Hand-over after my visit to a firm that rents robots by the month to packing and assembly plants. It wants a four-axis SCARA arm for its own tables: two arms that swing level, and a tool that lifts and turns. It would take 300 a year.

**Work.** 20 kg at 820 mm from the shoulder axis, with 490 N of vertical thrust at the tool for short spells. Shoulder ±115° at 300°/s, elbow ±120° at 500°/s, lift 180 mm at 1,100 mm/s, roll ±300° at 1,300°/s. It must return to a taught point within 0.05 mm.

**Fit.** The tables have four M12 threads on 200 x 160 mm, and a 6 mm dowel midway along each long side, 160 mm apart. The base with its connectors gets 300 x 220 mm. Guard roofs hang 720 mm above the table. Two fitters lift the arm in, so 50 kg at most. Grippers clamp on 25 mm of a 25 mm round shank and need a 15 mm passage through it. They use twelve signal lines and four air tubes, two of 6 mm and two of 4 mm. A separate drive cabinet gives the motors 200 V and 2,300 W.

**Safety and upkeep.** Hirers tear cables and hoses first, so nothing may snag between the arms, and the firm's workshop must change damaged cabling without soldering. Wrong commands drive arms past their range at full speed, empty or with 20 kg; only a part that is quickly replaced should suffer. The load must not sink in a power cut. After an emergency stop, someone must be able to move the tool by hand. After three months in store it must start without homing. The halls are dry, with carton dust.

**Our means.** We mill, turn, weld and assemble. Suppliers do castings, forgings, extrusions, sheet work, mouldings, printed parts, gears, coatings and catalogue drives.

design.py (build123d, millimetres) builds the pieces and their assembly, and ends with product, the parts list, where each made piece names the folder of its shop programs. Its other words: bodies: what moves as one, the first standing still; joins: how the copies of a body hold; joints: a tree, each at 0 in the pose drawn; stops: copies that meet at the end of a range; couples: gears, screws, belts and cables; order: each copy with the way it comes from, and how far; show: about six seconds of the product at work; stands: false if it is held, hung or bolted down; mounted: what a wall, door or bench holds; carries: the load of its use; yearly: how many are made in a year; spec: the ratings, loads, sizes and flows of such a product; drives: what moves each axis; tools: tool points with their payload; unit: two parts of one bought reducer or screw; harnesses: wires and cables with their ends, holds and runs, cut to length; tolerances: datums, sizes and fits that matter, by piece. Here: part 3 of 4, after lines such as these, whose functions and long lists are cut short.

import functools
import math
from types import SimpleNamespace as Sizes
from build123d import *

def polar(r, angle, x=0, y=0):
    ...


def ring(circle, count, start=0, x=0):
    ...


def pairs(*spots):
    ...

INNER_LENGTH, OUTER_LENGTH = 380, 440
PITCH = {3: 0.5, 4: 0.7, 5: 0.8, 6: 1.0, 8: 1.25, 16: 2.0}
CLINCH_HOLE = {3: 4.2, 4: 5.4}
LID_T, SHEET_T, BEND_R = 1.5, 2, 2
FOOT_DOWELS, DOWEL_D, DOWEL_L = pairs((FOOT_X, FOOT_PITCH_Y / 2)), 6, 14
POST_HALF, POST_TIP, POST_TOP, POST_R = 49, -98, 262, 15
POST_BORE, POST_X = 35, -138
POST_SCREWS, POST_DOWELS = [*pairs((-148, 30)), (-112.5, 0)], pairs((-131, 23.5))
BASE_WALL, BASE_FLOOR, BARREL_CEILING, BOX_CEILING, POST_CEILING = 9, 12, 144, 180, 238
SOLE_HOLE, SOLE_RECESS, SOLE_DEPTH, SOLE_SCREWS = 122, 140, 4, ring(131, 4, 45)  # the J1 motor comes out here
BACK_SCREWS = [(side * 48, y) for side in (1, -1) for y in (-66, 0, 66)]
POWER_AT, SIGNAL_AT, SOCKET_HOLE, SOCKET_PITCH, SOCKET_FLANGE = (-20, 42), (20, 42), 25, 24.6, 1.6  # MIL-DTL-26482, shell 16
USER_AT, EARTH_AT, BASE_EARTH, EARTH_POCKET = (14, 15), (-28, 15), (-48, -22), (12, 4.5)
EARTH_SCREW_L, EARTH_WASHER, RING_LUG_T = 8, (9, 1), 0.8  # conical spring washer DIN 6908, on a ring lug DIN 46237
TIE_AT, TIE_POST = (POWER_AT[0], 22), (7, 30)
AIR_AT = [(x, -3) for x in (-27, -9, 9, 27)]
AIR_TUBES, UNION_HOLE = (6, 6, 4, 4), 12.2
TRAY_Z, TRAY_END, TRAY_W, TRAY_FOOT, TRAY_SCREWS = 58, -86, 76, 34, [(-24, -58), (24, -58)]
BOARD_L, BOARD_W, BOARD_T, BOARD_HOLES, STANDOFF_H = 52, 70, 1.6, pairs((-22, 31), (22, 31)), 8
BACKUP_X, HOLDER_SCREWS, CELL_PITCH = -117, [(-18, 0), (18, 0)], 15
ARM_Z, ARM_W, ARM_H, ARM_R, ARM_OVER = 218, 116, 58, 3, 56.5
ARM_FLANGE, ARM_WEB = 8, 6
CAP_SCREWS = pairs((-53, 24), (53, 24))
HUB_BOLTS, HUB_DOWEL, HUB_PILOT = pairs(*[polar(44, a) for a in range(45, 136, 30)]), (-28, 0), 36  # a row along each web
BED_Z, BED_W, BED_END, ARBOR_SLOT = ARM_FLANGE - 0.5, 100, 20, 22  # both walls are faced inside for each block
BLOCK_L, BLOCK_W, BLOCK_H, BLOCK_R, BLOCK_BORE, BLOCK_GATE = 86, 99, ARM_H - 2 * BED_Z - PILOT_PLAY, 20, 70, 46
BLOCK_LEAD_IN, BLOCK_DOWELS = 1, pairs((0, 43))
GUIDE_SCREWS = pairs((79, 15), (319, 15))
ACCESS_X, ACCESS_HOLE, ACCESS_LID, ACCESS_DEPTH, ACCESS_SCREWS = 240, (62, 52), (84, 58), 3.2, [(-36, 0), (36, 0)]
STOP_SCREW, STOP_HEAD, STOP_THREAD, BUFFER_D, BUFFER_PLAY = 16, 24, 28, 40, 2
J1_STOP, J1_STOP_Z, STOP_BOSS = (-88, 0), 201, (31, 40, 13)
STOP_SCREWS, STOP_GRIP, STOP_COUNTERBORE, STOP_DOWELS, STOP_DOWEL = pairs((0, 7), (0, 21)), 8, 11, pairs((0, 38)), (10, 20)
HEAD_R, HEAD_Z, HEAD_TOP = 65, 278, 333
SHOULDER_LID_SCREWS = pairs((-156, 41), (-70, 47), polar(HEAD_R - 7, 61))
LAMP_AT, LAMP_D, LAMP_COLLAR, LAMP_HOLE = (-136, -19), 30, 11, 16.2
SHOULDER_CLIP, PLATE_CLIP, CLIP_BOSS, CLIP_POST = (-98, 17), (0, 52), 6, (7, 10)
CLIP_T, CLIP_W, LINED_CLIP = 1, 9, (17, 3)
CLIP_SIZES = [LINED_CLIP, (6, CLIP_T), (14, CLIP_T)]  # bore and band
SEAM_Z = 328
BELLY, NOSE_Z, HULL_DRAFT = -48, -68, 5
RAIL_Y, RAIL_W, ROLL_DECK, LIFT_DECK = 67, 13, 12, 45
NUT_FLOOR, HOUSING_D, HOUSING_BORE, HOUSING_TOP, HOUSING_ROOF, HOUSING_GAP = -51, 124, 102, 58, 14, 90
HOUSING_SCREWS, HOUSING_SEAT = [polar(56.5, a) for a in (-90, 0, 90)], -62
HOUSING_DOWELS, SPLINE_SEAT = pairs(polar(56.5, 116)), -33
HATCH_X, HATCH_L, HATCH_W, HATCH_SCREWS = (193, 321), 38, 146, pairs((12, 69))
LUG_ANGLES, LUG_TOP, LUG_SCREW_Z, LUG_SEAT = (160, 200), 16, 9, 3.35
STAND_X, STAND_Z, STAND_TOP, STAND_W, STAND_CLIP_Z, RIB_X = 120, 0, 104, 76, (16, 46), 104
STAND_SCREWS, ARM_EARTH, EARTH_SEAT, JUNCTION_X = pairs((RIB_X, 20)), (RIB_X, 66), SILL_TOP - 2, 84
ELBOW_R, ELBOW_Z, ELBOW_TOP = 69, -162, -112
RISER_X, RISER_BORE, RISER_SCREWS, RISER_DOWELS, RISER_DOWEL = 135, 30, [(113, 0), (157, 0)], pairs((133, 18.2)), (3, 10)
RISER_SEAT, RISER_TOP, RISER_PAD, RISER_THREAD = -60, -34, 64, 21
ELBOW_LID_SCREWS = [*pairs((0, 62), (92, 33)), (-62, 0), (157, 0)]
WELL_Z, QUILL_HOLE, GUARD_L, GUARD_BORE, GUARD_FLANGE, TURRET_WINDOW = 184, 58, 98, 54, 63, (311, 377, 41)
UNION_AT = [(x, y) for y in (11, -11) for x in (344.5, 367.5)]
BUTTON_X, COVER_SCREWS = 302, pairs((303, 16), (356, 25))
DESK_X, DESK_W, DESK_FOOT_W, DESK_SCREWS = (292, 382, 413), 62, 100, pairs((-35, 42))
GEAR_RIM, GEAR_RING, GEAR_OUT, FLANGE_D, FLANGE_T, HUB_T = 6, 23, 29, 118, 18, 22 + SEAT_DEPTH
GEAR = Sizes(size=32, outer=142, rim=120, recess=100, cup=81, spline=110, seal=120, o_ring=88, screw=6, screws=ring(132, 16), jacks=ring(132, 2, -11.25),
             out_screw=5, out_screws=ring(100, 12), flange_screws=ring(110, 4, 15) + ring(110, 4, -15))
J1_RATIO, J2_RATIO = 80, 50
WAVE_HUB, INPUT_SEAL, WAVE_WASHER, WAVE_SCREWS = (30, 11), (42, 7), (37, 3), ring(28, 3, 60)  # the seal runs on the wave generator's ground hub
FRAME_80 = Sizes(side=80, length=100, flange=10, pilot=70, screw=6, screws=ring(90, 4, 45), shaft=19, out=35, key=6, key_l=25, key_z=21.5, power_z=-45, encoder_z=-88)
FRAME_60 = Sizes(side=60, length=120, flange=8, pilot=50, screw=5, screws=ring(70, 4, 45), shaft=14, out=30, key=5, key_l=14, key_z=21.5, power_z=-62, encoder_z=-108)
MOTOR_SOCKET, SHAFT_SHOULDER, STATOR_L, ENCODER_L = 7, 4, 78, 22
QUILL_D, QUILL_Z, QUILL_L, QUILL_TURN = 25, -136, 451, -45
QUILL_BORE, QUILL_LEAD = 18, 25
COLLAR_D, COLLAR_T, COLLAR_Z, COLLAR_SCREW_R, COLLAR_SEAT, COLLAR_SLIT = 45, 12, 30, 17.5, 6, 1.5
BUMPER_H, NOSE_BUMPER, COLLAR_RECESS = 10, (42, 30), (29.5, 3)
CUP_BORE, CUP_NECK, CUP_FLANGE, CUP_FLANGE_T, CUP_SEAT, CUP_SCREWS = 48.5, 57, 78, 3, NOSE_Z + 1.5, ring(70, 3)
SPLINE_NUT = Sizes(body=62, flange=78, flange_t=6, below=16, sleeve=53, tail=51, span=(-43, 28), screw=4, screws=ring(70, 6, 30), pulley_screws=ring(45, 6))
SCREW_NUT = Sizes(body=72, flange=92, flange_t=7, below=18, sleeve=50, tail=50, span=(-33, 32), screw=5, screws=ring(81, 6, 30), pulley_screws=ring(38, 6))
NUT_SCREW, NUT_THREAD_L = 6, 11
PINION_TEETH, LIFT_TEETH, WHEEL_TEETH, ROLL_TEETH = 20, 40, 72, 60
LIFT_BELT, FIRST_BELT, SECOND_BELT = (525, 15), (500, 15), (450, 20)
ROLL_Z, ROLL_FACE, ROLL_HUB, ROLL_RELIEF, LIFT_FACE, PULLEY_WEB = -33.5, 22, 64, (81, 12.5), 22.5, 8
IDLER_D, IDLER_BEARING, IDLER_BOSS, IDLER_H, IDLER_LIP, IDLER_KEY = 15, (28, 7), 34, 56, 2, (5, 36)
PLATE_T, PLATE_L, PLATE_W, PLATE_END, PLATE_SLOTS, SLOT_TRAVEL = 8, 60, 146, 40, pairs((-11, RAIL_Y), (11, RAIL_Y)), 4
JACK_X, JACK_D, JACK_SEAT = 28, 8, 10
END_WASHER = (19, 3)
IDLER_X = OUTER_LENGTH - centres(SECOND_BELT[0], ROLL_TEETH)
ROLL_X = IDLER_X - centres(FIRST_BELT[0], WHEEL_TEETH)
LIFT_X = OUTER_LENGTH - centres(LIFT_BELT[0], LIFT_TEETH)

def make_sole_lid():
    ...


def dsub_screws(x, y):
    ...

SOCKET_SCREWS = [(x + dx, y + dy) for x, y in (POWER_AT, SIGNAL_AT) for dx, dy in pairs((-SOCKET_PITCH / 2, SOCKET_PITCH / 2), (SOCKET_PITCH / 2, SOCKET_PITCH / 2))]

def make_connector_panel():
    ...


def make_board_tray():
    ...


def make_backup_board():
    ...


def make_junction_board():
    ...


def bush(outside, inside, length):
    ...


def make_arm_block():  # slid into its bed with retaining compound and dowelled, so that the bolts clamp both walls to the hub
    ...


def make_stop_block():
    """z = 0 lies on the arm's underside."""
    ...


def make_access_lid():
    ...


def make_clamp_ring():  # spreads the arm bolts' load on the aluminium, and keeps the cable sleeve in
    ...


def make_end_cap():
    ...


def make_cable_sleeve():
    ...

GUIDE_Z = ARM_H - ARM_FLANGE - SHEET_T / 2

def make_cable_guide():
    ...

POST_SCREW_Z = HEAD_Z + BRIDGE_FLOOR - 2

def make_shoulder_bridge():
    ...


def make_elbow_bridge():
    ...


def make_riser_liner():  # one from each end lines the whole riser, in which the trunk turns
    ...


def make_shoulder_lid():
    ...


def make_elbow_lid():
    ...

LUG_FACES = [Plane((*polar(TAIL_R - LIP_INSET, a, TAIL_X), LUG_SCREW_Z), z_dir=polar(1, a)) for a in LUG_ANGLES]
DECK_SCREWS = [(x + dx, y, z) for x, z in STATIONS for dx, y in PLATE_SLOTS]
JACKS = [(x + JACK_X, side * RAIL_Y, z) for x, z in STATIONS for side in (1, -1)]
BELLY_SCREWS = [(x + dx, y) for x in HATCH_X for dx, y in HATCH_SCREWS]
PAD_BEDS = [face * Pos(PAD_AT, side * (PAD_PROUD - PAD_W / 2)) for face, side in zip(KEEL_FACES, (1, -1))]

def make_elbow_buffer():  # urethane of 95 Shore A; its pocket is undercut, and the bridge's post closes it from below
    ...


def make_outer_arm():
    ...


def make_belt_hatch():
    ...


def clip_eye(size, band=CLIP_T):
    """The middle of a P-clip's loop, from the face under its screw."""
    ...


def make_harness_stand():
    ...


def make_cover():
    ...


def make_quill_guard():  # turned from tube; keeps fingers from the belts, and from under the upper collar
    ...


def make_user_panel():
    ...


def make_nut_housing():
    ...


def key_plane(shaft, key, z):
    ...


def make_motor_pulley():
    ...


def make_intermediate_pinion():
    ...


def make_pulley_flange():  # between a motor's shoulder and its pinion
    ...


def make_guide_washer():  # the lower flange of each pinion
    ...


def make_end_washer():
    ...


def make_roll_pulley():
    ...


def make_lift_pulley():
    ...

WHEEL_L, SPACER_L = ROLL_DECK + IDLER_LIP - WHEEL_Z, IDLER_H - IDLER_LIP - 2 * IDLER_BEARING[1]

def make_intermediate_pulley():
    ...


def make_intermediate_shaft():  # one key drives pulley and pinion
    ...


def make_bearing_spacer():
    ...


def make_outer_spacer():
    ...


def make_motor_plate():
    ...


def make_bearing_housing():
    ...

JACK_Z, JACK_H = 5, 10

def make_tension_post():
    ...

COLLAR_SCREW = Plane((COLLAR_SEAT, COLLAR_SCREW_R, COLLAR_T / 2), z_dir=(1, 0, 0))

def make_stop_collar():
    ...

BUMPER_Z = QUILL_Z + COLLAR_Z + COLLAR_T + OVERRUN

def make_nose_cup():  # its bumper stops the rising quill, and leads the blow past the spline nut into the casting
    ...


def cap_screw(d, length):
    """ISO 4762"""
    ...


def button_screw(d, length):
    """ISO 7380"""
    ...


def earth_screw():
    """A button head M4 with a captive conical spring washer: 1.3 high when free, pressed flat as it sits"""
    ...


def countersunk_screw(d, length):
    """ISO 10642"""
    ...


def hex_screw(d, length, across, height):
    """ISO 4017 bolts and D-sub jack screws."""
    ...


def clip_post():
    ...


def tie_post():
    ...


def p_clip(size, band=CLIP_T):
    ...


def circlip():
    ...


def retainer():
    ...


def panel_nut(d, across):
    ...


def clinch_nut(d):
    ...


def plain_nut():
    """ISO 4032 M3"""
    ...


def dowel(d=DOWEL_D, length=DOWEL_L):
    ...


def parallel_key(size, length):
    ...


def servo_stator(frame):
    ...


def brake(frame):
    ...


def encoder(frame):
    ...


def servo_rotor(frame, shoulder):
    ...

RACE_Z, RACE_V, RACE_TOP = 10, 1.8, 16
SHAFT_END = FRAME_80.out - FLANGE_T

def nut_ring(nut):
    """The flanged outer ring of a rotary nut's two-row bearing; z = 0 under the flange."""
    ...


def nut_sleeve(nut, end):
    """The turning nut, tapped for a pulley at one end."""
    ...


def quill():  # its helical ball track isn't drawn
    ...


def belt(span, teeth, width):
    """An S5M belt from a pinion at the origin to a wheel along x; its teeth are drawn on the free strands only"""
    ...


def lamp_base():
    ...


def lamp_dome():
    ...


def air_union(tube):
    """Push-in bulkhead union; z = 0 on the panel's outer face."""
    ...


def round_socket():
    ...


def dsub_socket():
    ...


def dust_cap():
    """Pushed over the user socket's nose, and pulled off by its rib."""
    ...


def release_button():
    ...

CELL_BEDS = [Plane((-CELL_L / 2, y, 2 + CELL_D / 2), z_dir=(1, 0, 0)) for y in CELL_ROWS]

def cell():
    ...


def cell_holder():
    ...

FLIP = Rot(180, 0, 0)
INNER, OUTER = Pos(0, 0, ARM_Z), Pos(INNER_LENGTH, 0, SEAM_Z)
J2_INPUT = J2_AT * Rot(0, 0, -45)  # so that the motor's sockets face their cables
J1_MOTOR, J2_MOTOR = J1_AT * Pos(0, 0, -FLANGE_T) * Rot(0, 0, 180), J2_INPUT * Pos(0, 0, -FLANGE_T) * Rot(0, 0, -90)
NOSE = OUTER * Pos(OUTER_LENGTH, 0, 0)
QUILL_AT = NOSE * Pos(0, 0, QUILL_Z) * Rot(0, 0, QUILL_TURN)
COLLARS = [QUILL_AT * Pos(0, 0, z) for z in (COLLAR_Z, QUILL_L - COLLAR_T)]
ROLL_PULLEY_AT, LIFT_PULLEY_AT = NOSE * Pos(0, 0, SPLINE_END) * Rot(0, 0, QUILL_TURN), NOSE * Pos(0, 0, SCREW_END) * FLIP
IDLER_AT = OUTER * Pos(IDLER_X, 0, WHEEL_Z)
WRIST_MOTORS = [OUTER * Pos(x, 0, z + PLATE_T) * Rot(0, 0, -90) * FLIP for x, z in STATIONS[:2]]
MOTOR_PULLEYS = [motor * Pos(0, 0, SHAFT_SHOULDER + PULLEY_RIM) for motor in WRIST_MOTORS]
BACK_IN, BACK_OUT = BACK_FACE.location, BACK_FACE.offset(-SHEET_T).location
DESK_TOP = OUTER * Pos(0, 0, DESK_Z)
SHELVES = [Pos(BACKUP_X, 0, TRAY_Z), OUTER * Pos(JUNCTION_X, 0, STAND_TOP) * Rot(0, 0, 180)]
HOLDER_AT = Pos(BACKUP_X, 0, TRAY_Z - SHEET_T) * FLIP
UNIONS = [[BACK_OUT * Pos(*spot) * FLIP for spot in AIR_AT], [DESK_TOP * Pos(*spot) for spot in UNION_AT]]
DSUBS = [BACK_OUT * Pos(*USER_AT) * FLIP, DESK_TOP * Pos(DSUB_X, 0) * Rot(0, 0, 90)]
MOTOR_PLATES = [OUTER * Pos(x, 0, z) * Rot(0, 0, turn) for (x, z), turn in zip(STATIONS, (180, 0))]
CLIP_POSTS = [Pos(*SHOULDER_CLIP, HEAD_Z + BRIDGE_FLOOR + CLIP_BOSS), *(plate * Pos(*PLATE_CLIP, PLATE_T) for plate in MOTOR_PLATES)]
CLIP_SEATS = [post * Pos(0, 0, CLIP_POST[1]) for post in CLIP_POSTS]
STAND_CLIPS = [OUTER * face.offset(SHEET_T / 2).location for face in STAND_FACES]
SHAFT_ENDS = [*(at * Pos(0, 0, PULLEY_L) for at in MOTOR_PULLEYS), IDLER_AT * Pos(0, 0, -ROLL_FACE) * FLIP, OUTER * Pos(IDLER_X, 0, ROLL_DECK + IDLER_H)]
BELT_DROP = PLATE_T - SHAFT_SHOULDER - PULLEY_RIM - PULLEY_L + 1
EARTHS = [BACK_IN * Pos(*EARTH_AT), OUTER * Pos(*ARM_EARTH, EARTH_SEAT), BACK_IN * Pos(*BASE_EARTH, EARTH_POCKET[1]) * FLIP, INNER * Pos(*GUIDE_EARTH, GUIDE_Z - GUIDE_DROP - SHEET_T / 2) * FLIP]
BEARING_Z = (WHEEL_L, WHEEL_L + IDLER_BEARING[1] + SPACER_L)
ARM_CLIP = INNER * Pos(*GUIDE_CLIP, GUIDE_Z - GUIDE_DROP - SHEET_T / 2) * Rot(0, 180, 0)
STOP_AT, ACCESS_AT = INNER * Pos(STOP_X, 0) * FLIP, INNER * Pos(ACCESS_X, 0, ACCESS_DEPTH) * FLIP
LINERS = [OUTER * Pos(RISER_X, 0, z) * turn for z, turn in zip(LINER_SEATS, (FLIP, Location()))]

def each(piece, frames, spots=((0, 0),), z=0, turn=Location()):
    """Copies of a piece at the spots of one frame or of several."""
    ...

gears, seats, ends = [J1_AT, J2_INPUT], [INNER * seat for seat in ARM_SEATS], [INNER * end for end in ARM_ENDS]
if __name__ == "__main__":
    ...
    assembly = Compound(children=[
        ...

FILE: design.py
        *each(make_arm_block(), seats, z=BED_Z),  # Arm block
        *each(dowel(), seats, BLOCK_DOWELS, BED_Z + BLOCK_H - DOWEL_L / 2),  # Block dowel
        *each(make_clamp_ring(), seats, z=ARM_H),  # Clamp ring
        *each(cap_screw(8, 70), seats, HUB_BOLTS, ARM_H + SHEET_T),  # Arm bolt
        *each(make_cable_sleeve(), seats, z=ARM_H),  # Cable sleeve
        STOP_AT * make_stop_block(),  # Stop block-1
        *each(dowel(*STOP_DOWEL), STOP_AT, STOP_DOWELS, -ARM_FLANGE),  # Stop dowel
        *each(cap_screw(6, 16), STOP_AT, STOP_SCREWS, STOP_GRIP),  # Stop block screw
        Pos(*J1_STOP, J1_STOP_Z) * cap_screw(STOP_SCREW, 25),  # Stop screw-1
        Pos(*J1_STOP, J1_STOP_Z) * bush(BUFFER_D, STOP_HEAD - 0.5, STOP_SCREW),  # Joint buffer-1
        ACCESS_AT * make_access_lid(),  # Access lid-1
        *each(button_screw(3, 6), ACCESS_AT, ACCESS_SCREWS, LID_T),  # Access screw
        Pos(0, 0, SOLE_DEPTH - LID_T) * make_sole_lid(),  # Sole lid-1
        *each(button_screw(3, 6), Location(), SOLE_SCREWS, SOLE_DEPTH - LID_T, FLIP),  # Sole screw
        INNER * make_cable_guide(),  # Cable guide-1
        *each(countersunk_screw(3, 12), INNER, GUIDE_SCREWS, ARM_H),  # Guide screw
        *each(clinch_nut(3), INNER, GUIDE_SCREWS, GUIDE_Z - SHEET_T / 2, FLIP),  # Clinch nut M3
        *each(make_end_cap(), ends),  # End cap
        *each(button_screw(3, 8), ends, CAP_SCREWS, LID_T),  # Cap screw
        Location() * make_shoulder_bridge(),  # Shoulder bridge-1
        *each(dowel(), Location(), POST_DOWELS, POST_TOP - DOWEL_L / 2),  # Post dowel
        *each(cap_screw(6, 35), Location(), POST_SCREWS, POST_SCREW_Z),  # Post screw
        Pos(0, 0, HEAD_TOP - LID_T) * make_shoulder_lid(),  # Shoulder lid-1
        *each(button_screw(3, 8), Location(), SHOULDER_LID_SCREWS, HEAD_TOP),  # Lid screw
        Pos(*LAMP_AT, HEAD_TOP) * lamp_base(),  # Lamp base-1
        Pos(*LAMP_AT, HEAD_TOP + LAMP_COLLAR) * lamp_dome(),  # Lamp dome-1
        Pos(*LAMP_AT, HEAD_TOP - LID_T) * panel_nut(16, 19),  # Lamp nut-1
        *each(clip_post(), CLIP_POSTS),  # Clip post
        *each(p_clip(*LINED_CLIP), [CLIP_SEATS[0], ARM_CLIP]),  # Trunk clip
        CLIP_SEATS[1] * p_clip(*CLIP_SIZES[1]),  # Motor lead clip-1
        CLIP_SEATS[2] * p_clip(*CLIP_SIZES[2]),  # Hose clip-1
        *each(cap_screw(4, 8), [*CLIP_SEATS, ARM_CLIP], z=2 * CLIP_T),  # Clip screw
        *each(p_clip(*LINED_CLIP), STAND_CLIPS),  # Stand clip
        *each(hex_screw(4, 8, 7, 2.8), STAND_CLIPS, z=2 * CLIP_T),  # Clip bolt
        BACK_OUT * make_connector_panel(),  # Connector panel-1
        *each(button_screw(4, 10), BACK_OUT, BACK_SCREWS, turn=FLIP),  # Panel screw
        *each(button_screw(4, 8), BACK_OUT, TRAY_SCREWS, turn=FLIP),  # Tray screw
        *each(clinch_nut(4), BACK_IN, TRAY_SCREWS, SHEET_T),  # Clinch nut M4
        *each(clinch_nut(4), BACK_OUT, [EARTH_AT], turn=FLIP),  # Clinch nut M4
        *each(earth_screw(), EARTHS, z=RING_LUG_T),  # Earth screw
        BACK_IN * Pos(*TIE_AT) * tie_post(),  # Tie post-1
        BACK_OUT * Pos(*TIE_AT) * FLIP * button_screw(4, 8),  # Tie post screw-1
        *each(round_socket(), BACK_OUT, [POWER_AT], turn=FLIP),  # Power socket
        *each(round_socket(), BACK_OUT, [SIGNAL_AT], turn=FLIP),  # Signal socket
        *each(button_screw(3, 6), BACK_OUT, SOCKET_SCREWS, -SOCKET_FLANGE, FLIP),  # Socket screw
        *each(dsub_socket(), DSUBS),  # User socket
        DSUBS[1] * Pos(0, 0, 1) * dust_cap(),  # Dust cap-1
        *each(hex_screw(3, 6, 5, 6), DSUBS, dsub_screws(0, 0), 1),  # Jack screw
        *each(plain_nut(), DSUBS, dsub_screws(0, 0), -SHEET_T, FLIP),  # Jack nut
        *each(air_union(6), UNIONS[0][:2] + UNIONS[1][:2]),  # Air union 6
        *each(air_union(4), UNIONS[0][2:] + UNIONS[1][2:]),  # Air union 4
        *each(panel_nut(12, 14), UNIONS[0] + UNIONS[1], z=-SHEET_T),  # Union nut
        Location() * make_board_tray(),  # Board tray-1
        *each(bush(CLINCH_HOLE[3], 3, STANDOFF_H), SHELVES, BOARD_HOLES, -SHEET_T),  # Standoff
        SHELVES[0] * Pos(0, 0, STANDOFF_H - SHEET_T) * make_backup_board(),  # Backup board-1
        SHELVES[1] * Pos(0, 0, STANDOFF_H - SHEET_T) * make_junction_board(),  # Junction board-1
        *each(cap_screw(3, 8), SHELVES, BOARD_HOLES, STANDOFF_H - SHEET_T + BOARD_T),  # Board screw
        *each(clinch_nut(3), SHELVES[0], HOLDER_SCREWS),  # Clinch nut M3
        *each(clinch_nut(3), BACK_IN, SOCKET_SCREWS),  # Clinch nut M3
        HOLDER_AT * cell_holder(),  # Cell holder-1
        *each(button_screw(3, 6), HOLDER_AT, HOLDER_SCREWS, 2),  # Holder screw
        *each(cell(), [HOLDER_AT * bed.location for bed in CELL_BEDS]),  # Backup cell
        OUTER * make_outer_arm(),  # Outer arm-1
        OUTER * make_elbow_bridge(),  # Elbow bridge-1
        *each(make_elbow_buffer(), [OUTER * bed for bed in PAD_BEDS], z=RISER_SEAT),  # Elbow buffer
        *each(make_riser_liner(), LINERS),  # Riser liner
        *each(cap_screw(6, 45), OUTER, RISER_SCREWS, RISER_TOP),  # Riser screw
        *each(dowel(*RISER_DOWEL), OUTER, RISER_DOWELS, RISER_SEAT - RISER_DOWEL[1] / 2),  # Riser dowel
        OUTER * Pos(0, 0, ELBOW_Z - LID_T) * make_elbow_lid(),  # Elbow lid-1
        *each(button_screw(3, 8), OUTER, ELBOW_LID_SCREWS, ELBOW_Z - LID_T, FLIP),  # Lid screw
        *each(make_belt_hatch(), OUTER, [(x, 0) for x in HATCH_X], BELLY - SHEET_T),  # Belt hatch
        *each(button_screw(3, 8), OUTER, BELLY_SCREWS, BELLY - SHEET_T, FLIP),  # Hatch screw
        OUTER * make_harness_stand(),  # Harness stand-1
        *each(cap_screw(4, 10), OUTER, STAND_SCREWS, STAND_Z + SHEET_T),  # Bracket screw
        NOSE * Pos(0, 0, SPLINE_SEAT) * nut_ring(SPLINE_NUT),  # Spline nut ring-1
        NOSE * Pos(0, 0, SPLINE_SEAT) * Rot(0, 0, QUILL_TURN) * nut_sleeve(SPLINE_NUT, 1),  # Spline nut-1
        *each(cap_screw(4, 16), NOSE, SPLINE_NUT.screws, SPLINE_SEAT + SPLINE_NUT.flange_t),  # Spline ring screw
        NOSE * make_nose_cup(),  # Nose cup-1
        NOSE * Pos(0, 0, BUMPER_Z) * bush(*NOSE_BUMPER, BUMPER_H),  # Nose bumper-1
        *each(button_screw(4, 10), NOSE, CUP_SCREWS, CUP_SEAT - CUP_FLANGE_T, FLIP),  # Cup screw
        ROLL_PULLEY_AT * make_roll_pulley(),  # Roll pulley-1
        LIFT_PULLEY_AT * make_lift_pulley(),  # Lift pulley-1
        *each(cap_screw(NUT_SCREW, 16), ROLL_PULLEY_AT, SPLINE_NUT.pulley_screws, PULLEY_WEB),  # Pulley screw
        *each(cap_screw(NUT_SCREW, 16), LIFT_PULLEY_AT, SCREW_NUT.pulley_screws, PULLEY_WEB),  # Pulley screw
        NOSE * make_nut_housing(),  # Nut housing-1
        *each(dowel(), NOSE, HOUSING_DOWELS, NUT_FLOOR - DOWEL_L / 2),  # Housing dowel
        *each(cap_screw(5, 25), NOSE, HOUSING_SCREWS, HOUSING_SEAT, FLIP),  # Housing screw
        NOSE * Pos(0, 0, HOUSING_TOP) * nut_ring(SCREW_NUT),  # Ball nut ring-1
        NOSE * Pos(0, 0, HOUSING_TOP) * nut_sleeve(SCREW_NUT, 0),  # Ball nut-1
        *each(cap_screw(5, 20), NOSE, SCREW_NUT.screws, HOUSING_TOP + SCREW_NUT.flange_t),  # Ball ring screw
        NOSE * Pos(0, 0, HOUSING_TOP + SCREW_NUT.span[1]) * bush(COLLAR_D, QUILL_D + 1, BUMPER_H),  # Quill bumper-1
        QUILL_AT * quill(),  # Quill-1
        *each(make_stop_collar(), COLLARS),  # Stop collar
        *each(cap_screw(5, 16), COLLARS, turn=COLLAR_SCREW.location),  # Collar screw
        QUILL_AT * Pos(0, 0, QUILL_L - COLLAR_RECESS[1]) * retainer(),  # Quill retainer-1
        OUTER * Pos(IDLER_X, 0, ROLL_DECK) * make_bearing_housing(),  # Bearing housing-1
        IDLER_AT * make_intermediate_shaft(),  # Intermediate shaft-1
        IDLER_AT * key_plane(IDLER_D, IDLER_KEY[0], 0).location * parallel_key(*IDLER_KEY),  # Intermediate key-1
        IDLER_AT * make_intermediate_pulley(),  # Intermediate pulley-1
        IDLER_AT * Pos(0, 0, -ROLL_FACE) * make_intermediate_pinion(),  # Intermediate pinion-1
        *each(bush(19.2, IDLER_D, IDLER_BEARING[1]), [IDLER_AT * Pos(0, 0, z) for z in BEARING_Z]),  # Bearing inner ring
        *each(bush(IDLER_BEARING[0], 19.3, IDLER_BEARING[1]), [IDLER_AT * Pos(0, 0, z) for z in BEARING_Z]),  # Bearing outer ring
        IDLER_AT * Pos(0, 0, WHEEL_L + IDLER_BEARING[1]) * make_bearing_spacer(),  # Bearing spacer-1
        IDLER_AT * Pos(0, 0, WHEEL_L + IDLER_BEARING[1]) * make_outer_spacer(),  # Outer spacer-1
        SHAFT_ENDS[3] * circlip(),  # Circlip-1
        *each(make_motor_plate(), MOTOR_PLATES),  # Motor plate
        *each(servo_stator(FRAME_60), WRIST_MOTORS),  # Wrist motor stator
        *each(servo_rotor(FRAME_60, SHAFT_SHOULDER), WRIST_MOTORS),  # Wrist motor rotor
        *each(brake(FRAME_60), WRIST_MOTORS),  # Holding brake
        *each(encoder(FRAME_60), WRIST_MOTORS),  # Wrist motor encoder
        *each(encoder(FRAME_80), [J1_MOTOR, J2_MOTOR]),  # Arm motor encoder
        *each(cap_screw(5, 16), WRIST_MOTORS, FRAME_60.screws, -FRAME_60.flange, FLIP),  # Wrist motor screw
        *each(parallel_key(FRAME_60.key, FRAME_60.key_l), WRIST_MOTORS, turn=key_plane(FRAME_60.shaft, FRAME_60.key, FRAME_60.key_z).location),  # Wrist motor key
        *each(make_motor_pulley(), MOTOR_PULLEYS),  # Motor pulley
        *each(make_pulley_flange(), WRIST_MOTORS, z=SHAFT_SHOULDER),  # Pulley flange
        *each(make_guide_washer(), SHAFT_ENDS[:3]),  # Guide washer
        SHAFT_ENDS[3] * make_end_washer(),  # End washer-1
        *each(cap_screw(5, 12), SHAFT_ENDS, z=END_WASHER[1]),  # Shaft end screw
        *each(bush(10, 5.3, 1), [OUTER * Pos(*spot) for spot in DECK_SCREWS], z=PLATE_T),  # Slot washer
        *each(cap_screw(5, 20), [OUTER * Pos(*spot) for spot in DECK_SCREWS], z=PLATE_T + 1),  # Slot screw
        *each(make_tension_post(), [OUTER * Pos(*spot) for spot in JACKS]),  # Tension post
        *each(hex_screw(4, 16, 7, 2.8), [OUTER * Pos(*spot) for spot in JACKS], [(PLATE_END / 2 + 16 - JACK_X, 0)], JACK_Z, Rot(0, 90, 0)),  # Tension screw
        OUTER * Pos(IDLER_X, 0, ROLL_Z + 1) * belt(OUTER_LENGTH - IDLER_X, ROLL_TEETH, SECOND_BELT[1]),  # Second roll belt-1
        OUTER * Pos(ROLL_X, 0, ROLL_DECK + BELT_DROP) * belt(IDLER_X - ROLL_X, WHEEL_TEETH, FIRST_BELT[1]),  # First roll belt-1
        OUTER * Pos(LIFT_X, 0, LIFT_DECK + BELT_DROP) * belt(OUTER_LENGTH - LIFT_X, LIFT_TEETH, LIFT_BELT[1]),  # Lift belt-1
        OUTER * make_user_panel(),  # User panel-1
        *each(cap_screw(4, 10), NOSE, DESK_SCREWS, HOUSING_TOP + SHEET_T),  # Bracket screw
        *each(clinch_nut(4), DESK_TOP, COVER_SCREWS, -SHEET_T, FLIP),  # Clinch nut M4
        *each(clinch_nut(4), [EARTHS[3], *STAND_CLIPS, ARM_CLIP], z=-SHEET_T, turn=FLIP),  # Clinch nut M4
        DESK_TOP * Pos(BUTTON_X, 0) * release_button(),  # Release button-1
        DESK_TOP * Pos(BUTTON_X, 0, -SHEET_T) * panel_nut(7, 10),  # Button nut-1
        OUTER * make_cover(),  # Cover-1
        NOSE * Pos(0, 0, WELL_Z) * make_quill_guard(),  # Quill guard-1
        *each(button_screw(4, 10), OUTER, COVER_SCREWS, WELL_Z),  # Cover screw
        *each(button_screw(4, 10), [OUTER * face.location for face in LUG_FACES], z=LUG_SEAT),  # Cover screw
    ])


# ---------------------------------------------------------------- wiring
# The cabinet, which is left out, holds the mains breaker, the four servo drivers with their overcurrent trips, and the stop circuit:
# its stop button drops their contactor and the brake outputs, and the drivers' dynamic brakes short the motors.
# In a power cut a battery feeds the release line, and a relay at rest parts the motors of J3 and J4 from their drivers and shorts them.
#   200 V three-phase from the drivers, power socket, Power lead, Arm harness: J1 and J2 4.7 A (14 peak), J3 and J4 2.7 A (8.5 peak)
#   24 V from two brake outputs, signal socket, both boards, Arm harness: J3 and J4 0.3 A each
#   24 V 1 A that a stop leaves on, by the same way: the release button feeds both brakes from it, through diodes
#   5 V from the drivers, signal socket, both boards: four encoders of 0.1 A, each with its own screened data pair
#   3.6 V from the cells, each behind a diode against charging and all behind 100 ohms against a short: the encoders' turn counters
#   5 V 0.02 A through the servo-on relay, signal socket, backup board: the lamp
#   15 user lines (30 V 0.5 A) and four air hoses run from the connector panel to the user panel
#   Earth from the power socket to the panel, the base, both arms and each motor; bridges, lids and caps bond through bare, bolted faces
#   Encoder data and user lines are screened from the motor wires; each screen has its own pin, and is earthed at a socket's shell or a board's screws
# The Arm harness is made and tested on the bench, and is threaded from the base by its small plugs; the panels' sockets have short leads of their own
# Its plug on the J1 motor goes on through the open window, before the panel comes; one inline plug, which reaches the window, parts all power from the panel
# Service loops in the base let the connector panel, with board and cells, be drawn out by 100; a tie on a post takes their pull off the power socket

def data_nets(*joints):
    return [f"D{joint}{pole}" for joint in joints for pole in "+-"]


def encoder_nets(*joints):
    return ["+5V", "GND", "VBAT", "SCREEN", *data_nets(*joints)]


def spot(frame, x=0, y=0, z=0):
    return [round(v, 2) for v in (frame * Pos(x, y, z)).position]


def heading(frame, x=0, y=0, z=0):
    return [round(a - b, 3) for a, b in zip(spot(frame, x, y, z), spot(frame))]


def aloft(x, y, z):
    return spot(OUTER, x, y, z)


def motor_plug(joint, part, plug):
    kind, k, at, frame = MOTORS[joint]
    mouth_at = spot(at, frame.side / 2 + MOTOR_SOCKET, 0, frame.power_z if part == "stator" else frame.encoder_z)
    return {"on": f"{kind} motor {part}-{k}", "by": plug, "at": mouth_at, "out": heading(at, 1), "row": heading(at, 0, 1), "keyed": f"label sleeve J{joint}"}


def socket_back(copy, at, count):
    contacts = [*ring(15, 12), *ring(7, 6)][:count]
    return {"on": copy, "by": "solder", "at": spot(BACK_OUT, *at, 7), "out": [1, 0, 0], "pins": {str(k): spot(BACK_OUT, at[0] + x, at[1] + y, 7) for k, (x, y) in enumerate(contacts, 1)}}


def dsub_back(copy, at):
    """Pins 16 and 17 are the shell."""
    contacts = [((k - 3.5) * 2.74, -1.42) for k in range(8)] + [((k - 3) * 2.74, 1.42) for k in range(7)] + pairs((0, 4.8))
    return {"on": copy, "by": "solder", "at": spot(at, z=-5), "out": heading(at, z=-1), "pins": {str(k): spot(at, x, y, -5) for k, (x, y) in enumerate(contacts, 1)}}


def header(board, ref):
    return {"board": f"{board} board-1", "ref": ref}


def mate(name):
    """The other half of one of the Arm harness's inline plugs."""
    return {**PAIRS[name], "out": [-v for v in PAIRS[name]["out"]], "mates": f"Arm.{name}"}


def amps(net):
    return 0.4 if net in ("+5V", "GND") else 0.6 if net in (*BUTTON_NETS, "0V") else 0.3 if net in BRAKE_NETS else 0.5 if net.startswith("USER") else 0.02

def cable(kind, d, first, second, nets, pins=None):
    """Its cores go pin to pin, to all or to those given; a screen goes to its pin by the drain wire."""
    return {"kind": kind, "d": d, "from": first, "to": second,
            "cores": [[net, str(k), str(k), "drain" if net == "SCREEN" else COLOURS[k - 1], amps(net)] for k, net in enumerate(nets, 1) if not pins or k in pins]}


def motor_wires(joint, end, first=0):
    """Three phases and earth, fine-stranded, from the inline plug to the pins of an end that follow first."""
    cores = [*((f"{phase}{joint}", colour, 4.7 if joint < 3 else 2.7) for phase, colour in PHASES), ("PE", "green-yellow", 0)]
    return [[net, f"motors.{4 * (joint - 1) + k}", f"{end}.{first + k}", f"AWG20 flex PTFE 600 V {colour}", load] for k, (net, colour, load) in enumerate(cores, 1)]


def wires(nets, without=(), ends="ab", kind="AWG26 PTFE"):
    return [[net, *(f"{end}.{k}" for end in ends), f"{kind} {COLOURS[(k - 1) % 15]}", amps(net)] for k, net in enumerate(nets, 1) if net not in without]


def lead(name, after, first, second, way, singles=(), cables=(), taped=None):
    """A lead, pin to pin; one that passes the roll motor is taped to its cap, so far off the middle."""
    holds = {"c": {"by": "tape", "on": "Wrist motor encoder-1", "at": spot(WRIST_MOTORS[0], -taped, 0, -FRAME_60.length - (2.2 if cables else 1.3)), "along": [1, 0, 0]}} if taped else {}
    return {"name": name, "after": after, "ends": {"a": first, "b": second}, "holds": holds, "runs": [{"via": ["a", *way, "b"], **({} if cables else {"cover": "twisted"})}],
            "wires": list(singles), "cables": list(cables)}


COLOURS = ["red", "black", "brown", "grey", "blue", "white", "green", "yellow", "violet", "pink", "orange", "white-blue", "white-red", "white-black", "white-green"]
PHASES = [("U", "red"), ("V", "white"), ("W", "black")]
LAMP_NETS, BUTTON_NETS, CELL_NETS = ["LAMP+", "LAMP-"], ["+24V", "RELEASE"], ["CELL1", "CELL2", "CELL3", "CELL4", "GND"]
BRAKE_NETS, COIL_NETS = ["+24V", "0V", "BRAKE3", "BRAKE4"], ["COIL3", "0V", "COIL4", "0V"]
TRUNK_NETS, USER_NETS = encoder_nets(2, 3, 4), [*(f"USER{k}" for k in range(1, 16)), "SCREEN", "SCREEN"]
SIGNAL_NETS, SCREENED_NETS = [*encoder_nets(1, 2, 3, 4), *LAMP_NETS, *BRAKE_NETS], ["SCREEN", *data_nets(1, 2, 3, 4)]
MOTORS = {1: ("Arm", 1, J1_MOTOR, FRAME_80), 2: ("Arm", 2, J2_MOTOR, FRAME_80), 3: ("Wrist", 2, WRIST_MOTORS[1], FRAME_60), 4: ("Wrist", 1, WRIST_MOTORS[0], FRAME_60)}
POWER_PLUGS = {f"m{joint}": motor_plug(joint, "stator", "Mini-Fit 2x2" if joint < 3 else "Mini-Fit 2x3") for joint in MOTORS}
PAIRS = {
    "motors": {"by": "Mini-Fit 2x9", "mates": "Power.motors", "at": [-86, -41, 106], "out": [-0.4, 0, 1], "row": [1, 0, 0.4]},
    "user1": {"by": "Micro-Fit 2x9", "mates": "Base user.b", "at": [-88, 40, 112], "out": [-0.5, -0.2, 1], "row": [1, 0, 0.5]},
    "user2": {"by": "Micro-Fit 2x9", "mates": "Turret user.b", "at": aloft(352, 34, 105), "out": [-1, 0, 0], "row": [0, 0, 1], "body": "outer arm"},
}
WIRED_AFTER = "Bracket screw-4"
CLIPS = ["Trunk clip-1", "Motor lead clip-1", "Hose clip-1"]
CLIP_EYES = [spot(seat, *clip_eye(*size)) for seat, size in zip(CLIP_SEATS, CLIP_SIZES)]
SERVICE_LOOP, HOSE_TAILS = 175, (97, 117, 112, 128)  # free lengths in the base and under the turret
POWER_LEAD = {
    "name": "Power", "after": "Tie post screw-1",
    "ends": {
        "power": socket_back("Power socket-1", POWER_AT, 17), "motors": mate("motors"),
        "earth": {"on": "Earth screw-1", "by": "ring M4", "at": spot(BACK_IN, *EARTH_AT), "out": [0, -0.6, 0.8], "row": [1, 0, 0]},
        "frame": {"on": "Earth screw-3", "by": "ring M4", "at": spot(EARTHS[2]), "out": [0, 1, 0], "row": [-1, 0, 0]},
        "star": {"by": "splice", "at": [-122, -42, 164], "along": [0, -0.3, 1]},
    },
    "holds": {"fork": {"tie": "Tie post-1", "at": spot(BACK_IN, TIE_AT[0], TIE_AT[1] + TIE_POST[0], TIE_POST[1] - 4), "along": [1, 0, 0]}},
    "runs": [
        ["power", 27, "fork", 180, [-118, -38, 118], [-102, -46, 62], [-70, -40, 52], "motors"],
        ["fork", 75, [-128, -34, 136], [-142, -44, 144], [-155, -40, 134], "earth"],
        ["fork", 55, "star"],
        ["fork", 150, [-122, -40, 122], [-122, -44, 84], [-146, -20, 80], "frame"],
    ],
    "wires": [
        *[wire for joint in MOTORS for wire in motor_wires(joint, "power", 4 * (joint - 1))],
        *[["PE", end, "star.1", "AWG20 PTFE green-yellow"] for end in ("power.17", "earth.1", "frame.1", "motors.17", "motors.18")],
    ],
}
ARM_HARNESS = {  # fine-stranded single wires and thin torsion cables, which lie greased and loose in an open braid
    "name": "Arm", "after": WIRED_AFTER,
    "ends": {
        **PAIRS, **POWER_PLUGS,
        "bond": {"on": "Earth screw-2", "by": "ring M4", "at": spot(EARTHS[1]), "out": [0, -1, 0], "row": [0, 0, 1]},
        "link": {"on": "Earth screw-4", "by": "ring M4", "at": spot(EARTHS[3]), "out": [-1, 0, 0], "row": [0, 0, -1]},
        "backup": header("Backup", "J3"), "lit": header("Backup", "J4"), "brakes": header("Backup", "J6"), "junction": header("Junction", "J1"), "coils": header("Junction", "J6"),
        "lamp": {"on": "Lamp base-1", "by": "JST XH 2", "at": [*LAMP_AT, HEAD_TOP - 11], "out": [0, 0, -1], "row": [1, 0, 0]},
        **{f"air{k + 1}{end}": {"on": f"Air union {tube}-{k % 2 + 1 + 2 * side}", "by": "fitting", "at": spot(UNIONS[side][k], z=-15), "out": heading(UNIONS[side][k], z=-1)}
           for k, tube in enumerate(AIR_TUBES) for side, end in enumerate("ab")},
    },
    "holds": {
        **{name: {"by": CLIPS[k], "at": CLIP_EYES[k], "along": heading(CLIP_POSTS[k], 1), "after": CLIPS[k]} for k, name in enumerate(("shoulder", "wrist", "lift"))},
        "base": {"at": [-132, 0, 186], "along": [-0.3, 0, 1]},
        "post": {"at": [POST_X - 3, 0, HEAD_Z - 3], "along": [0.2, 0, 1]},
        "arm": {"by": "Trunk clip-2", "at": spot(ARM_CLIP, *clip_eye(*LINED_CLIP)), "along": [1, 0, 0], "after": "Trunk clip-2"},
        **{name: {"by": f"Stand clip-{k + 1}", "at": spot(STAND_CLIPS[k], *clip_eye(*LINED_CLIP)), "along": [0, 0, 1], "after": f"Stand clip-{k + 1}"} for k, name in enumerate(("riser", "stand"))},
        "turret": {"at": aloft(304, 36, 93), "along": [1, -0.3, 0.6]},
    },
    "runs": [
        ["motors", 100, "base"],
        ["m1", 140, [-70, 0, 114], [-84, 0, 152], "base"],
        ["user1", 92, "base"],
        ["backup", 160, [-82, 2, 125], "base"],
        ["lit", SERVICE_LOOP, [-78, -12, 120], "base"],
        ["brakes", SERVICE_LOOP, [-78, 16, 120], "base"],
        *[[f"air{k}a", SERVICE_LOOP, [-100, y * 0.9, 100], [-84, y * 0.7, 126], "base"] for k, (y, z) in enumerate(AIR_AT, 1)],
        {"via": ["base", 93, [POST_X, 0, POST_CEILING], "post"], "cover": "ties"},
        ["post", 125, [-136, -6, 305], [-118, -24, 308], [-116, -32, 296], [-130, -28, 294], "lamp"],
        ["post", 63, "shoulder"],
        {"via": ["shoulder", 365, [-35, 0, 316], [0, 0, ARM_Z + ARM_H], [45, 0, 240], "arm"], "cover": "braid"},
        {"via": ["arm", 430, aloft(-40, 0, -76), aloft(0, 0, ARM_Z - SEAM_Z), aloft(35, 0, -147), aloft(74, 0, -150), aloft(RISER_X - 12, 0, -136), aloft(RISER_X, 0, ELBOW_TOP), aloft(RISER_X, 0, RISER_SEAT), "riser"], "cover": "braid"},
        ["arm", 100, [215, 8, 244], [196, 16, 248], [204, 20, 258], "link"],
        ["riser", STAND_CLIP_Z[1] - STAND_CLIP_Z[0], "stand"],
        {"via": ["stand", 210, aloft(136, 8, 125), aloft(104, 24, 166), "junction"], "cover": "ties"},
        ["stand", 195, aloft(134, -8, 115), aloft(102, -10, 160), "coils"],
        ["stand", 185, aloft(134, -22, 88), aloft(112, -56, 86), aloft(76, -64, 66), "m2"],
        ["stand", 135, aloft(136, 18, 68), aloft(130, 46, 40), aloft(108, 42, 8), "bond"],
        ["stand", 120, aloft(142, -18, 80), aloft(166, -42, 56), "wrist", 110, aloft(222, -58, 52), aloft(204, -70, 78), "m4"],
        ["wrist", 130, aloft(228, -60, 62), aloft(245, -68, 104), "m3"],
        {"via": ["stand", 175, aloft(146, 14, 90), aloft(190, 39, 88), "lift", 58, "turret"], "cover": "ties"},
        ["turret", 43, "user2"],
        *[["turret", tail, aloft(UNION_AT[k][0] - 4, UNION_AT[k][1] + 2, 135), f"air{k + 1}b"] for k, tail in enumerate(HOSE_TAILS)],
    ],
    "wires": [
        *[["PE", f"motors.{pin}", f"{lug}.1", "0.75 mm2 flex PTFE green-yellow"] for pin, lug in ((17, "link"), (18, "bond"))],
        *[wire for joint in MOTORS for wire in motor_wires(joint, f"m{joint}")],
        *wires(TRUNK_NETS[:3], (), ("backup", "junction"), "AWG24 flex PTFE"), *wires(BRAKE_NETS, (), ("brakes", "coils"), "AWG26 flex PTFE"),
        *[[net, f"coils.{5 + k}", f"m{3 + k // 2}.{5 + k % 2}", f"AWG24 PTFE {'blue' if k % 2 else 'brown'}", 0.3] for k, net in enumerate(COIL_NETS)],
        *[[net, f"lit.{k}", f"lamp.{k}", f"AWG26 PTFE {COLOURS[k - 1]}", 0.02] for k, net in enumerate(LAMP_NETS, 1)],
    ],
    "cables": [
        cable("6x0.08 screened robot cable, twisted pairs", 4, "backup", "junction", TRUNK_NETS, range(4, 11)),
        *[cable("8x0.08 screened robot cable", 4.6, "user1", "user2", USER_NETS, pins) for pins in ([*range(1, 9), 17], range(9, 17))],
        *[{"kind": "PU hose 6x4" if tube == 6 else "PU hose 4x2.5", "d": tube, "from": f"air{k}a", "to": f"air{k}b"} for k, tube in enumerate(AIR_TUBES, 1)],
    ],
}
ENCODER_WAYS = {
    1: [190, [-84, 14, 98], [-66, 40, 76], [-78, 16, 58]],
    2: [155, aloft(100, -38, 152), aloft(92, -62, 132), aloft(66, -62, 108)],
    3: [125, aloft(116, -10, 154), aloft(155, -18, 148), "c", 105, aloft(210, -40, 148), aloft(234, -64, 154)],
    4: [200, aloft(112, 0, 166), aloft(134, -42, 150), aloft(166, -68, 130)],
}
HARNESSES = [
    ARM_HARNESS, POWER_LEAD,
    *[lead(f"J{joint} encoder", WIRED_AFTER, header("Backup", "J2") if joint == 1 else header("Junction", f"J{joint}"),
           motor_plug(joint, "encoder", "Micro-Fit 2x3"), ENCODER_WAYS[joint],
           cables=[cable("6x0.08 screened cable, twisted pairs", 4, "a", "b", encoder_nets(joint))], taped=-18 if joint == 3 else None) for joint in MOTORS],
    lead("Signal", "Tray screw-1", socket_back("Signal socket-1", SIGNAL_AT, len(SIGNAL_NETS)), header("Backup", "J1"), [110, [-132, 30, 134], [-124, 36, 102]],
         wires(SIGNAL_NETS, SCREENED_NETS), [cable("8x0.08 screened cable, twisted pairs", 4.4, "a", "b", SIGNAL_NETS, range(4, 13))]),
    lead("Base user", WIRED_AFTER, dsub_back("User socket-1", DSUBS[0]), mate("user1"), [130, [-140, 26, 114], [-112, 44, 92], [-80, 38, 84]], wires(USER_NETS)),
    lead("Turret user", "Jack nut-4", dsub_back("User socket-2", DSUBS[1]), mate("user2"), [135, aloft(326, 30, 146), aloft(366, 40, 128), aloft(374, 36, 112)], wires(USER_NETS)),
    lead("Cells", "Board screw-1", {"on": "Cell holder-1", "by": "lead", "at": spot(HOLDER_AT, 29, -16, 8), "out": [1, 0, 0], "row": [0, 1, 0], "pitch": 2}, header("Backup", "J5"),
         [70, [-76, 16, 62], [-86, 16, 86]], wires(CELL_NETS)),
    lead("Release", WIRED_AFTER, header("Junction", "J5"), {"on": "Release button-1", "by": "solder", "at": spot(DESK_TOP, BUTTON_X, 0, -14), "out": [0, 0, -1], "row": [0, 1, 0], "pitch": 3},
         [150, aloft(84, -20, 146), aloft(150, 18, 150), "c", 150, aloft(222, 38, 146), aloft(290, 36, 148)], wires(BUTTON_NETS), taped=18),
]


# ---------------------------------------------------------------- product

def copies(name, last=1, first=1):
    return [f"{name}-{k}" for k in range(first, last + 1)]


def first_of(*names):
    return [f"{name}-1" for name in names]


def made(name, material, finish):
    return {name: {"folder": name.lower().replace(" ", "_"), "material": material, "finish": finish}}


def unit(name, grams, finish="steel", material="steel C45", threads=()):
    return {"bought": name, "grams": grams, "finish": finish, "material": material, "threads": list(threads)}


def thread(d, z0, z1, spots=((0, 0),), male=False, pitch=None):
    return [{"male": male, "d": d, "pitch": pitch or PITCH[d], "from": [x, y, z0], "to": [x, y, z1]} for x, y in spots]


def gear_pieces(joint, ratio):
    name = f"strain wave reducer, hat type with crossed roller bearing, size {GEAR.size}, ratio {ratio}"
    return {
        f"{joint} wave generator": unit(name, 440, threads=thread(3, SHAFT_END, SHAFT_END - 8, WAVE_SCREWS)),
        f"{joint} flexspline": unit(name, 400, material="alloy steel 42CrMo4", threads=thread(4, -GEAR_RIM, 3, GEAR.flange_screws)),
        f"{joint} circular spline": unit(name, 370, material="ductile iron"),
        f"{joint} bearing outer ring": unit(name, 850, "chrome", BEARING_STEEL),
        f"{joint} bearing inner ring": unit(name, 330, "steel", BEARING_STEEL, thread(GEAR.out_screw, RACE_TOP, 4, GEAR.out_screws)),
        f"{joint} crossed rollers": unit(name, 15, "steel", BEARING_STEEL),
        f"{joint} output seal": unit(name, 12, "black rubber", "rubber NBR"),
        f"{joint} flange O-ring": {"bought": f"ORING {GEAR.recess}x1.5"},
        f"{joint} hub O-ring": {"bought": f"ORING {GEAR.o_ring}x1.5"},
        f"{joint} motor flange": {"folder": "motor_flange", "material": BAR, "finish": "aluminium"},
        **made(f"{joint} hub", "steel C45", NICKEL),
    }


def put(names, way, travel=60):
    return {"put": names if isinstance(names, list) else [names], "from": list(way), "travel": travel}


def group(name, first, *steps):
    return {"group": name, "steps": [{"put": first if isinstance(first, list) else [first]}, *steps]}


def gear_set(joint):
    return first_of(*[f"{joint} {part}" for part in ("flexspline", "bearing outer ring", "crossed rollers", "output seal", "bearing inner ring", "circular spline")])


def motor_steps(joint, k):
    """An arm motor with its flange and wave generator, built on the bench; sealant under the washer closes the keyway."""
    out, back, side = (UP, DOWN, FRONT) if k == 1 else (DOWN, UP, heading(J2_INPUT, 1))
    return group(f"{joint} motor", [f"Arm motor {part}-{k}" for part in ("stator", "rotor", "encoder")], put(f"Arm motor key-{k}", side),
                 put(f"{joint} motor flange-1", out), put(copies("Arm motor screw", 4 * k, 4 * k - 3), back, 120), put(f"Input seal-{k}", out),
                 put(f"{joint} wave generator-1", out), put(f"Generator washer-{k}", out), put([f"Shaft end screw-{k}", *copies("Generator screw", 3 * k, 3 * k - 2)], out),
                 put(f"{joint} flange O-ring-1", out), *([put(gear_set("J1"), UP), put(copies("J1 flange screw", 8), DOWN, 130)] if k == 1 else []))


def wrist_motor_steps(name, k):
    return [group(f"{name} motor", [f"{part}-{k}" for part in ("Wrist motor stator", "Wrist motor rotor", "Holding brake", "Wrist motor encoder")],
                  put(f"Pulley flange-{k}", DOWN), put(f"Wrist motor key-{k}", (0, -1, 0)), put(f"Motor pulley-{k}", DOWN), put(f"Guide washer-{k}", DOWN), put(f"Shaft end screw-{k + 2}", DOWN),
                  put(f"Motor plate-{k}", DOWN), put(copies("Wrist motor screw", 4 * k, 4 * k - 3), UP, 140)),
            put(f"@{name} motor", UP, 220)]


def arm_rotor(joint, k):
    return [f"Arm motor rotor-{k}", f"Arm motor key-{k}", f"{joint} wave generator-1", f"Generator washer-{k}", f"Shaft end screw-{k}", *copies("Generator screw", 3 * k, 3 * k - 2)]


def wrist_rotor(k):
    return [f"Wrist motor rotor-{k}", f"Wrist motor key-{k}", f"Pulley flange-{k}", f"Motor pulley-{k}", f"Guide washer-{k}", f"Shaft end screw-{k + 2}"]


def hinge(name, on, moves, x, z, swing=None):
    return {"name": name, "type": "hinge", "on": on, "moves": moves, "at": [x, 0, z], "axis": [0, 0, 1], **({"range": [-swing, swing]} if swing else {})}


UP, DOWN, FRONT, REAR = (0, 0, 1), (0, 0, -1), (1, 0, 0), (-1, 0, 0)
COLLAR_WAY = (*polar(1, QUILL_TURN), 0)
CASTING = "aluminium A356"  # the foundry heat-treats it to T6 before it is milled
BAR, SHEET, STRIP, TURNING = "aluminium 6061-T6", "aluminium 5052-H32", "steel DC01", "free-cutting steel 11SMnPb30"
SILVER, BEARING_STEEL = "silver paint", "bearing steel 100Cr6"
NICKEL = "chrome"  # the plating is bright nickel
ARM_MOTOR = "AC servo motor 200 V 750 W, frame 80, 2.39 N m, 6000 rpm, 23-bit multi-turn encoder"
WRIST_MOTOR = "AC servo motor 200 V 400 W, frame 60, 1.27 N m, 6000 rpm, 24 V brake 1.5 N m, 23-bit multi-turn encoder"
QUILL_UNIT = f"ball screw spline {QUILL_D} x {QUILL_LEAD}, hollow, with two rotary nuts"
STANDARD = {  # screws in the drives, the tension screws and the stop screws go in with medium threadlocker
    "ISO4762 M3x8": ["Board screw", "Generator screw"], "ISO4762 M4x8": ["Clip screw"], "ISO4762 M4x10": ["Bracket screw"], "ISO4762 M4x16": ["Spline ring screw"],
    "ISO4762 M4x20": ["J1 flange screw", "J2 flange screw"], "ISO4762 M6x45": ["Riser screw"], "ISO4762 M16x25": ["Stop screw"], "ISO4762 M5x12": ["Shaft end screw"],
    "ISO4762 M5x16": ["Collar screw", "Wrist motor screw"], "ISO4762 M5x20": ["Ball ring screw", "Slot screw"], "ISO4762 M5x25": ["Housing screw"],
    "ISO4762 M5x35": ["J1 hub screw", "J2 hub screw"], "ISO4762 M6x16": ["Pulley screw", "Stop block screw"], "ISO4762 M6x20": ["Arm motor screw"], "ISO4762 M6x35": ["J1 ring screw", "J2 ring screw", "Post screw"],
    "ISO4762 M8x70": ["Arm bolt"], "ISO7380 M3x6": ["Socket screw", "Holder screw", "Access screw", "Sole screw"], "ISO7380 M3x8": ["Cap screw", "Lid screw", "Hatch screw"], "ISO7380 M4x8": ["Tray screw", "Tie post screw"],
    "ISO7380 M4x10": ["Panel screw", "Cover screw", "Cup screw"], "ISO10642 M3x12": ["Guide screw"], "ISO4017 M4x8": ["Clip bolt"], "ISO4017 M4x16": ["Tension screw"], "ISO4032 M3": ["Jack nut"], "ISO2338 3x10": ["Riser dowel"], "ISO2338 10x20": ["Stop dowel"],
    "ISO7089 M5": ["Slot washer"], f"ISO2338 {DOWEL_D}x{DOWEL_L}": ["Hub dowel", "Post dowel", "Housing dowel", "Block dowel"], "CLINCH M3": ["Clinch nut M3"], "CLINCH M4": ["Clinch nut M4"],
    f"STANDOFF M3x{STANDOFF_H}": ["Standoff"], "BEARING 6902": ["Bearing inner ring", "Bearing outer ring"],  # the sealed 6902-2RS
}
BRIGHT = ["J1 ring screw", "Collar screw", "Cap screw", "Lid screw", "Hatch screw", "Guide screw", "Cover screw", "Panel screw", "Tray screw", "Socket screw", "Access screw", "Sole screw", "Cup screw", "Tie post screw"]
PIECES = {
    **made("Base", CASTING, SILVER), **made("Shoulder bridge", CASTING, SILVER), **made("Elbow bridge", CASTING, SILVER), **made("Outer arm", CASTING, SILVER),
    **made("Inner arm", "aluminium 6063-T6", SILVER), **made("Cover", "ABS", "white plastic"), **made("Cable sleeve", "acetal (POM)", "black plastic"),
    **made("End cap", SHEET, SILVER), **made("Shoulder lid", SHEET, SILVER), **made("Elbow lid", SHEET, SILVER), **made("Belt hatch", SHEET, SILVER),
    **made("Connector panel", STRIP, "zinc steel"), **made("Board tray", STRIP, "zinc steel"), **made("Cable guide", STRIP, "zinc steel"),
    **made("Harness stand", STRIP, "zinc steel"), **made("User panel", STRIP, "zinc steel"), **made("Clamp ring", STRIP, "zinc steel"),
    **made("Nut housing", BAR, "aluminium"), **made("Motor plate", BAR, "aluminium"), **made("Bearing housing", BAR, "aluminium"),
    **made("Motor pulley", BAR, "aluminium"), **made("Roll pulley", BAR, "aluminium"), **made("Lift pulley", BAR, "aluminium"),
    **made("Intermediate pulley", BAR, "aluminium"), **made("Guide washer", TURNING, "blackened steel"), **made("Intermediate shaft", "steel C45", "blackened steel"),
    **made("Generator washer", TURNING, "blackened steel"), **made("End washer", TURNING, "blackened steel"), **made("Bearing spacer", TURNING, "blackened steel"),
    **made("Tension post", TURNING, "blackened steel"), **made("Outer spacer", TURNING, "blackened steel"), **made("Quill guard", BAR, "aluminium"), **made("Stop collar", "steel C45", NICKEL),
    **made("Backup board", "FR4", "green plastic"), **made("Junction board", "FR4", "green plastic"),
    **made("Arm block", BAR, "aluminium"), **made("Stop block", "steel C45", NICKEL), **made("Access lid", SHEET, SILVER), **made("Sole lid", SHEET, "aluminium"),
    **made("Intermediate pinion", BAR, "aluminium"), **made("Pulley flange", BAR, "aluminium"),
    **made("Nose cup", BAR, SILVER), **made("Riser liner", "acetal (POM)", "black plastic"), **made("Elbow buffer", "TPU", "grey plastic"),
    **gear_pieces("J1", J1_RATIO), **gear_pieces("J2", J2_RATIO),
    **{piece: {"bought": size, **({"finish": "stainless steel"} if piece in BRIGHT else {})} for size, pieces in STANDARD.items() for piece in pieces},
    "Arm motor stator": unit(ARM_MOTOR, 1600, "black paint"),
    "Arm motor rotor": unit(ARM_MOTOR, 750, threads=thread(5, FRAME_80.out, FRAME_80.out - 12)),
    "Arm motor encoder": unit(ARM_MOTOR, 100, "black plastic", "PA6-GF30"),
    "Wrist motor stator": unit(WRIST_MOTOR, 800, "black paint"),
    "Wrist motor rotor": unit(WRIST_MOTOR, 400, threads=thread(5, FRAME_60.out, FRAME_60.out - 12)),
    "Holding brake": unit(WRIST_MOTOR, 350, "aluminium"),
    "Wrist motor encoder": unit(WRIST_MOTOR, 70, "black plastic", "PA6-GF30"),
    "Arm motor key": unit("parallel key DIN 6885 A 6 x 6 x 25", 7),
    "Wrist motor key": unit("parallel key DIN 6885 A 5 x 5 x 14", 3),
    "Intermediate key": unit("parallel key DIN 6885 A 5 x 5 x 36", 7),
    "Input seal": unit("shaft seal DIN 3760 30 x 42 x 7", 7, "black rubber", "rubber NBR"),
    "Quill": unit(QUILL_UNIT, 780, "chrome", BEARING_STEEL),
    "Spline nut ring": unit(QUILL_UNIT, 230, "steel", BEARING_STEEL),
    "Spline nut": unit(QUILL_UNIT, 700, "steel", BEARING_STEEL, thread(NUT_SCREW, SPLINE_NUT.span[1], SPLINE_NUT.span[1] - NUT_THREAD_L, SPLINE_NUT.pulley_screws)),
    "Ball nut ring": unit(QUILL_UNIT, 500, "steel", BEARING_STEEL),
    "Ball nut": unit(QUILL_UNIT, 650, "steel", BEARING_STEEL, thread(NUT_SCREW, SCREW_NUT.span[0], SCREW_NUT.span[0] + NUT_THREAD_L, SCREW_NUT.pulley_screws)),
    "Quill bumper": unit("urethane washer 45 x 26 x 10, 90 Shore A", 13, "black rubber", "TPU"),
    "Quill retainer": {**unit("spiral retaining ring for a 25 shaft, DIN 471 groove", 1.7, "stainless steel", "stainless spring steel 301"), "flexible": True},
    "Nose bumper": unit("urethane washer 42 x 30 x 10, 90 Shore A", 8, "black rubber", "TPU"),
    "Joint buffer": unit("urethane ring 40 x 23.5 x 16, 95 Shore A", 16, "grey plastic", "TPU"),
    **{name: unit(f"timing belt S5M-{length}, {width} wide", round(length * width * 0.003), "black rubber", "rubber CR")
       for name, (length, width) in (("Lift belt", LIFT_BELT), ("First roll belt", FIRST_BELT), ("Second roll belt", SECOND_BELT))},
    "Lamp base": unit("dome LED indicator 30 mm, 5 V 0.1 W", 20, "aluminium", BAR, thread(16, 0, -11, male=True, pitch=1)),
    "Lamp dome": unit("dome LED indicator 30 mm, 5 V 0.1 W", 5, "white plastic", "PC"),
    "Lamp nut": unit("panel nut M16 x 1", 3, threads=thread(16, 0, -3, pitch=1)),
    "Clip post": unit("hexagon spacer M4 x 10 with stud", 3, "zinc steel", threads=thread(4, 0, -6, male=True) + thread(4, CLIP_POST[1], CLIP_POST[1] - 7.5)),
    "Tie post": unit(f"hexagon spacer M4 x {TIE_POST[1]}", 7, "zinc steel", threads=thread(4, 0, TIE_POST[1])),
    **{clip[:-2]: unit(f"nylon P-clip {size} mm", round(0.04 * size + 0.1, 1), "black plastic", "PA6") for clip, (size, band) in zip(CLIPS[1:], CLIP_SIZES[1:])},
    **{clip: unit(f"rubber-lined P-clip DIN 3016, {LINED_CLIP[0]} mm, band {CLIP_W}", 9, "black rubber", STRIP) for clip in ("Trunk clip", "Stand clip")},
    "Circlip": {**unit("circlip DIN 472 28 x 1.2", 1.7, "blackened steel", "spring steel"), "flexible": True},
    "Power socket": unit("box receptacle MS3112E16-26P, 600 V 7.5 A", 20, "aluminium", BAR),
    "Signal socket": unit("box receptacle MS3112E16-26PW, keyed apart", 20, "aluminium", BAR),
    "User socket": unit("D-sub 15 socket, solder cups", 9, "zinc steel", STRIP),
    "Dust cap": unit("dust cap for a D-sub 15 socket", 1.6, "grey plastic", "PP"),
    "Earth screw": unit(f"button head sems screw M4 x {EARTH_SCREW_L} with a captive conical spring lock washer DIN 6908", 1.4, "zinc steel", threads=thread(4, 0, EARTH_WASHER[1] - EARTH_SCREW_L, male=True)),
    "Jack screw": unit("D-sub jack screw M3", 1, threads=thread(3, 0, -6, male=True)),
    **{f"Air union {tube}": unit(f"push-in bulkhead union for {tube} mm tube, 10 bar", 18, "chrome", "brass C360", thread(12, 0, -12, male=True, pitch=1)) for tube in (6, 4)},
    "Union nut": unit("panel nut M12 x 1", 1.3, threads=thread(12, 0, -3, pitch=1)),
    "Release button": unit("push button 7 mm, momentary, 24 V 1 A", 4, "black plastic", "brass C360", thread(7, 0, -8, male=True, pitch=0.75)),
    "Button nut": unit("panel nut M7 x 0.75", 1, threads=thread(7, 0, -3, pitch=0.75)),
    "Cell holder": unit("clip holder for 4 AA cells, with a lead for each", 16, "black plastic", "PP"),
    "Backup cell": unit("primary cell ER14505, 3.6 V 2.4 Ah", 18, "purple plastic"),
}
BODIES = {
    "base": ["Base-1"],
    "J1 rotor": arm_rotor("J1", 1),
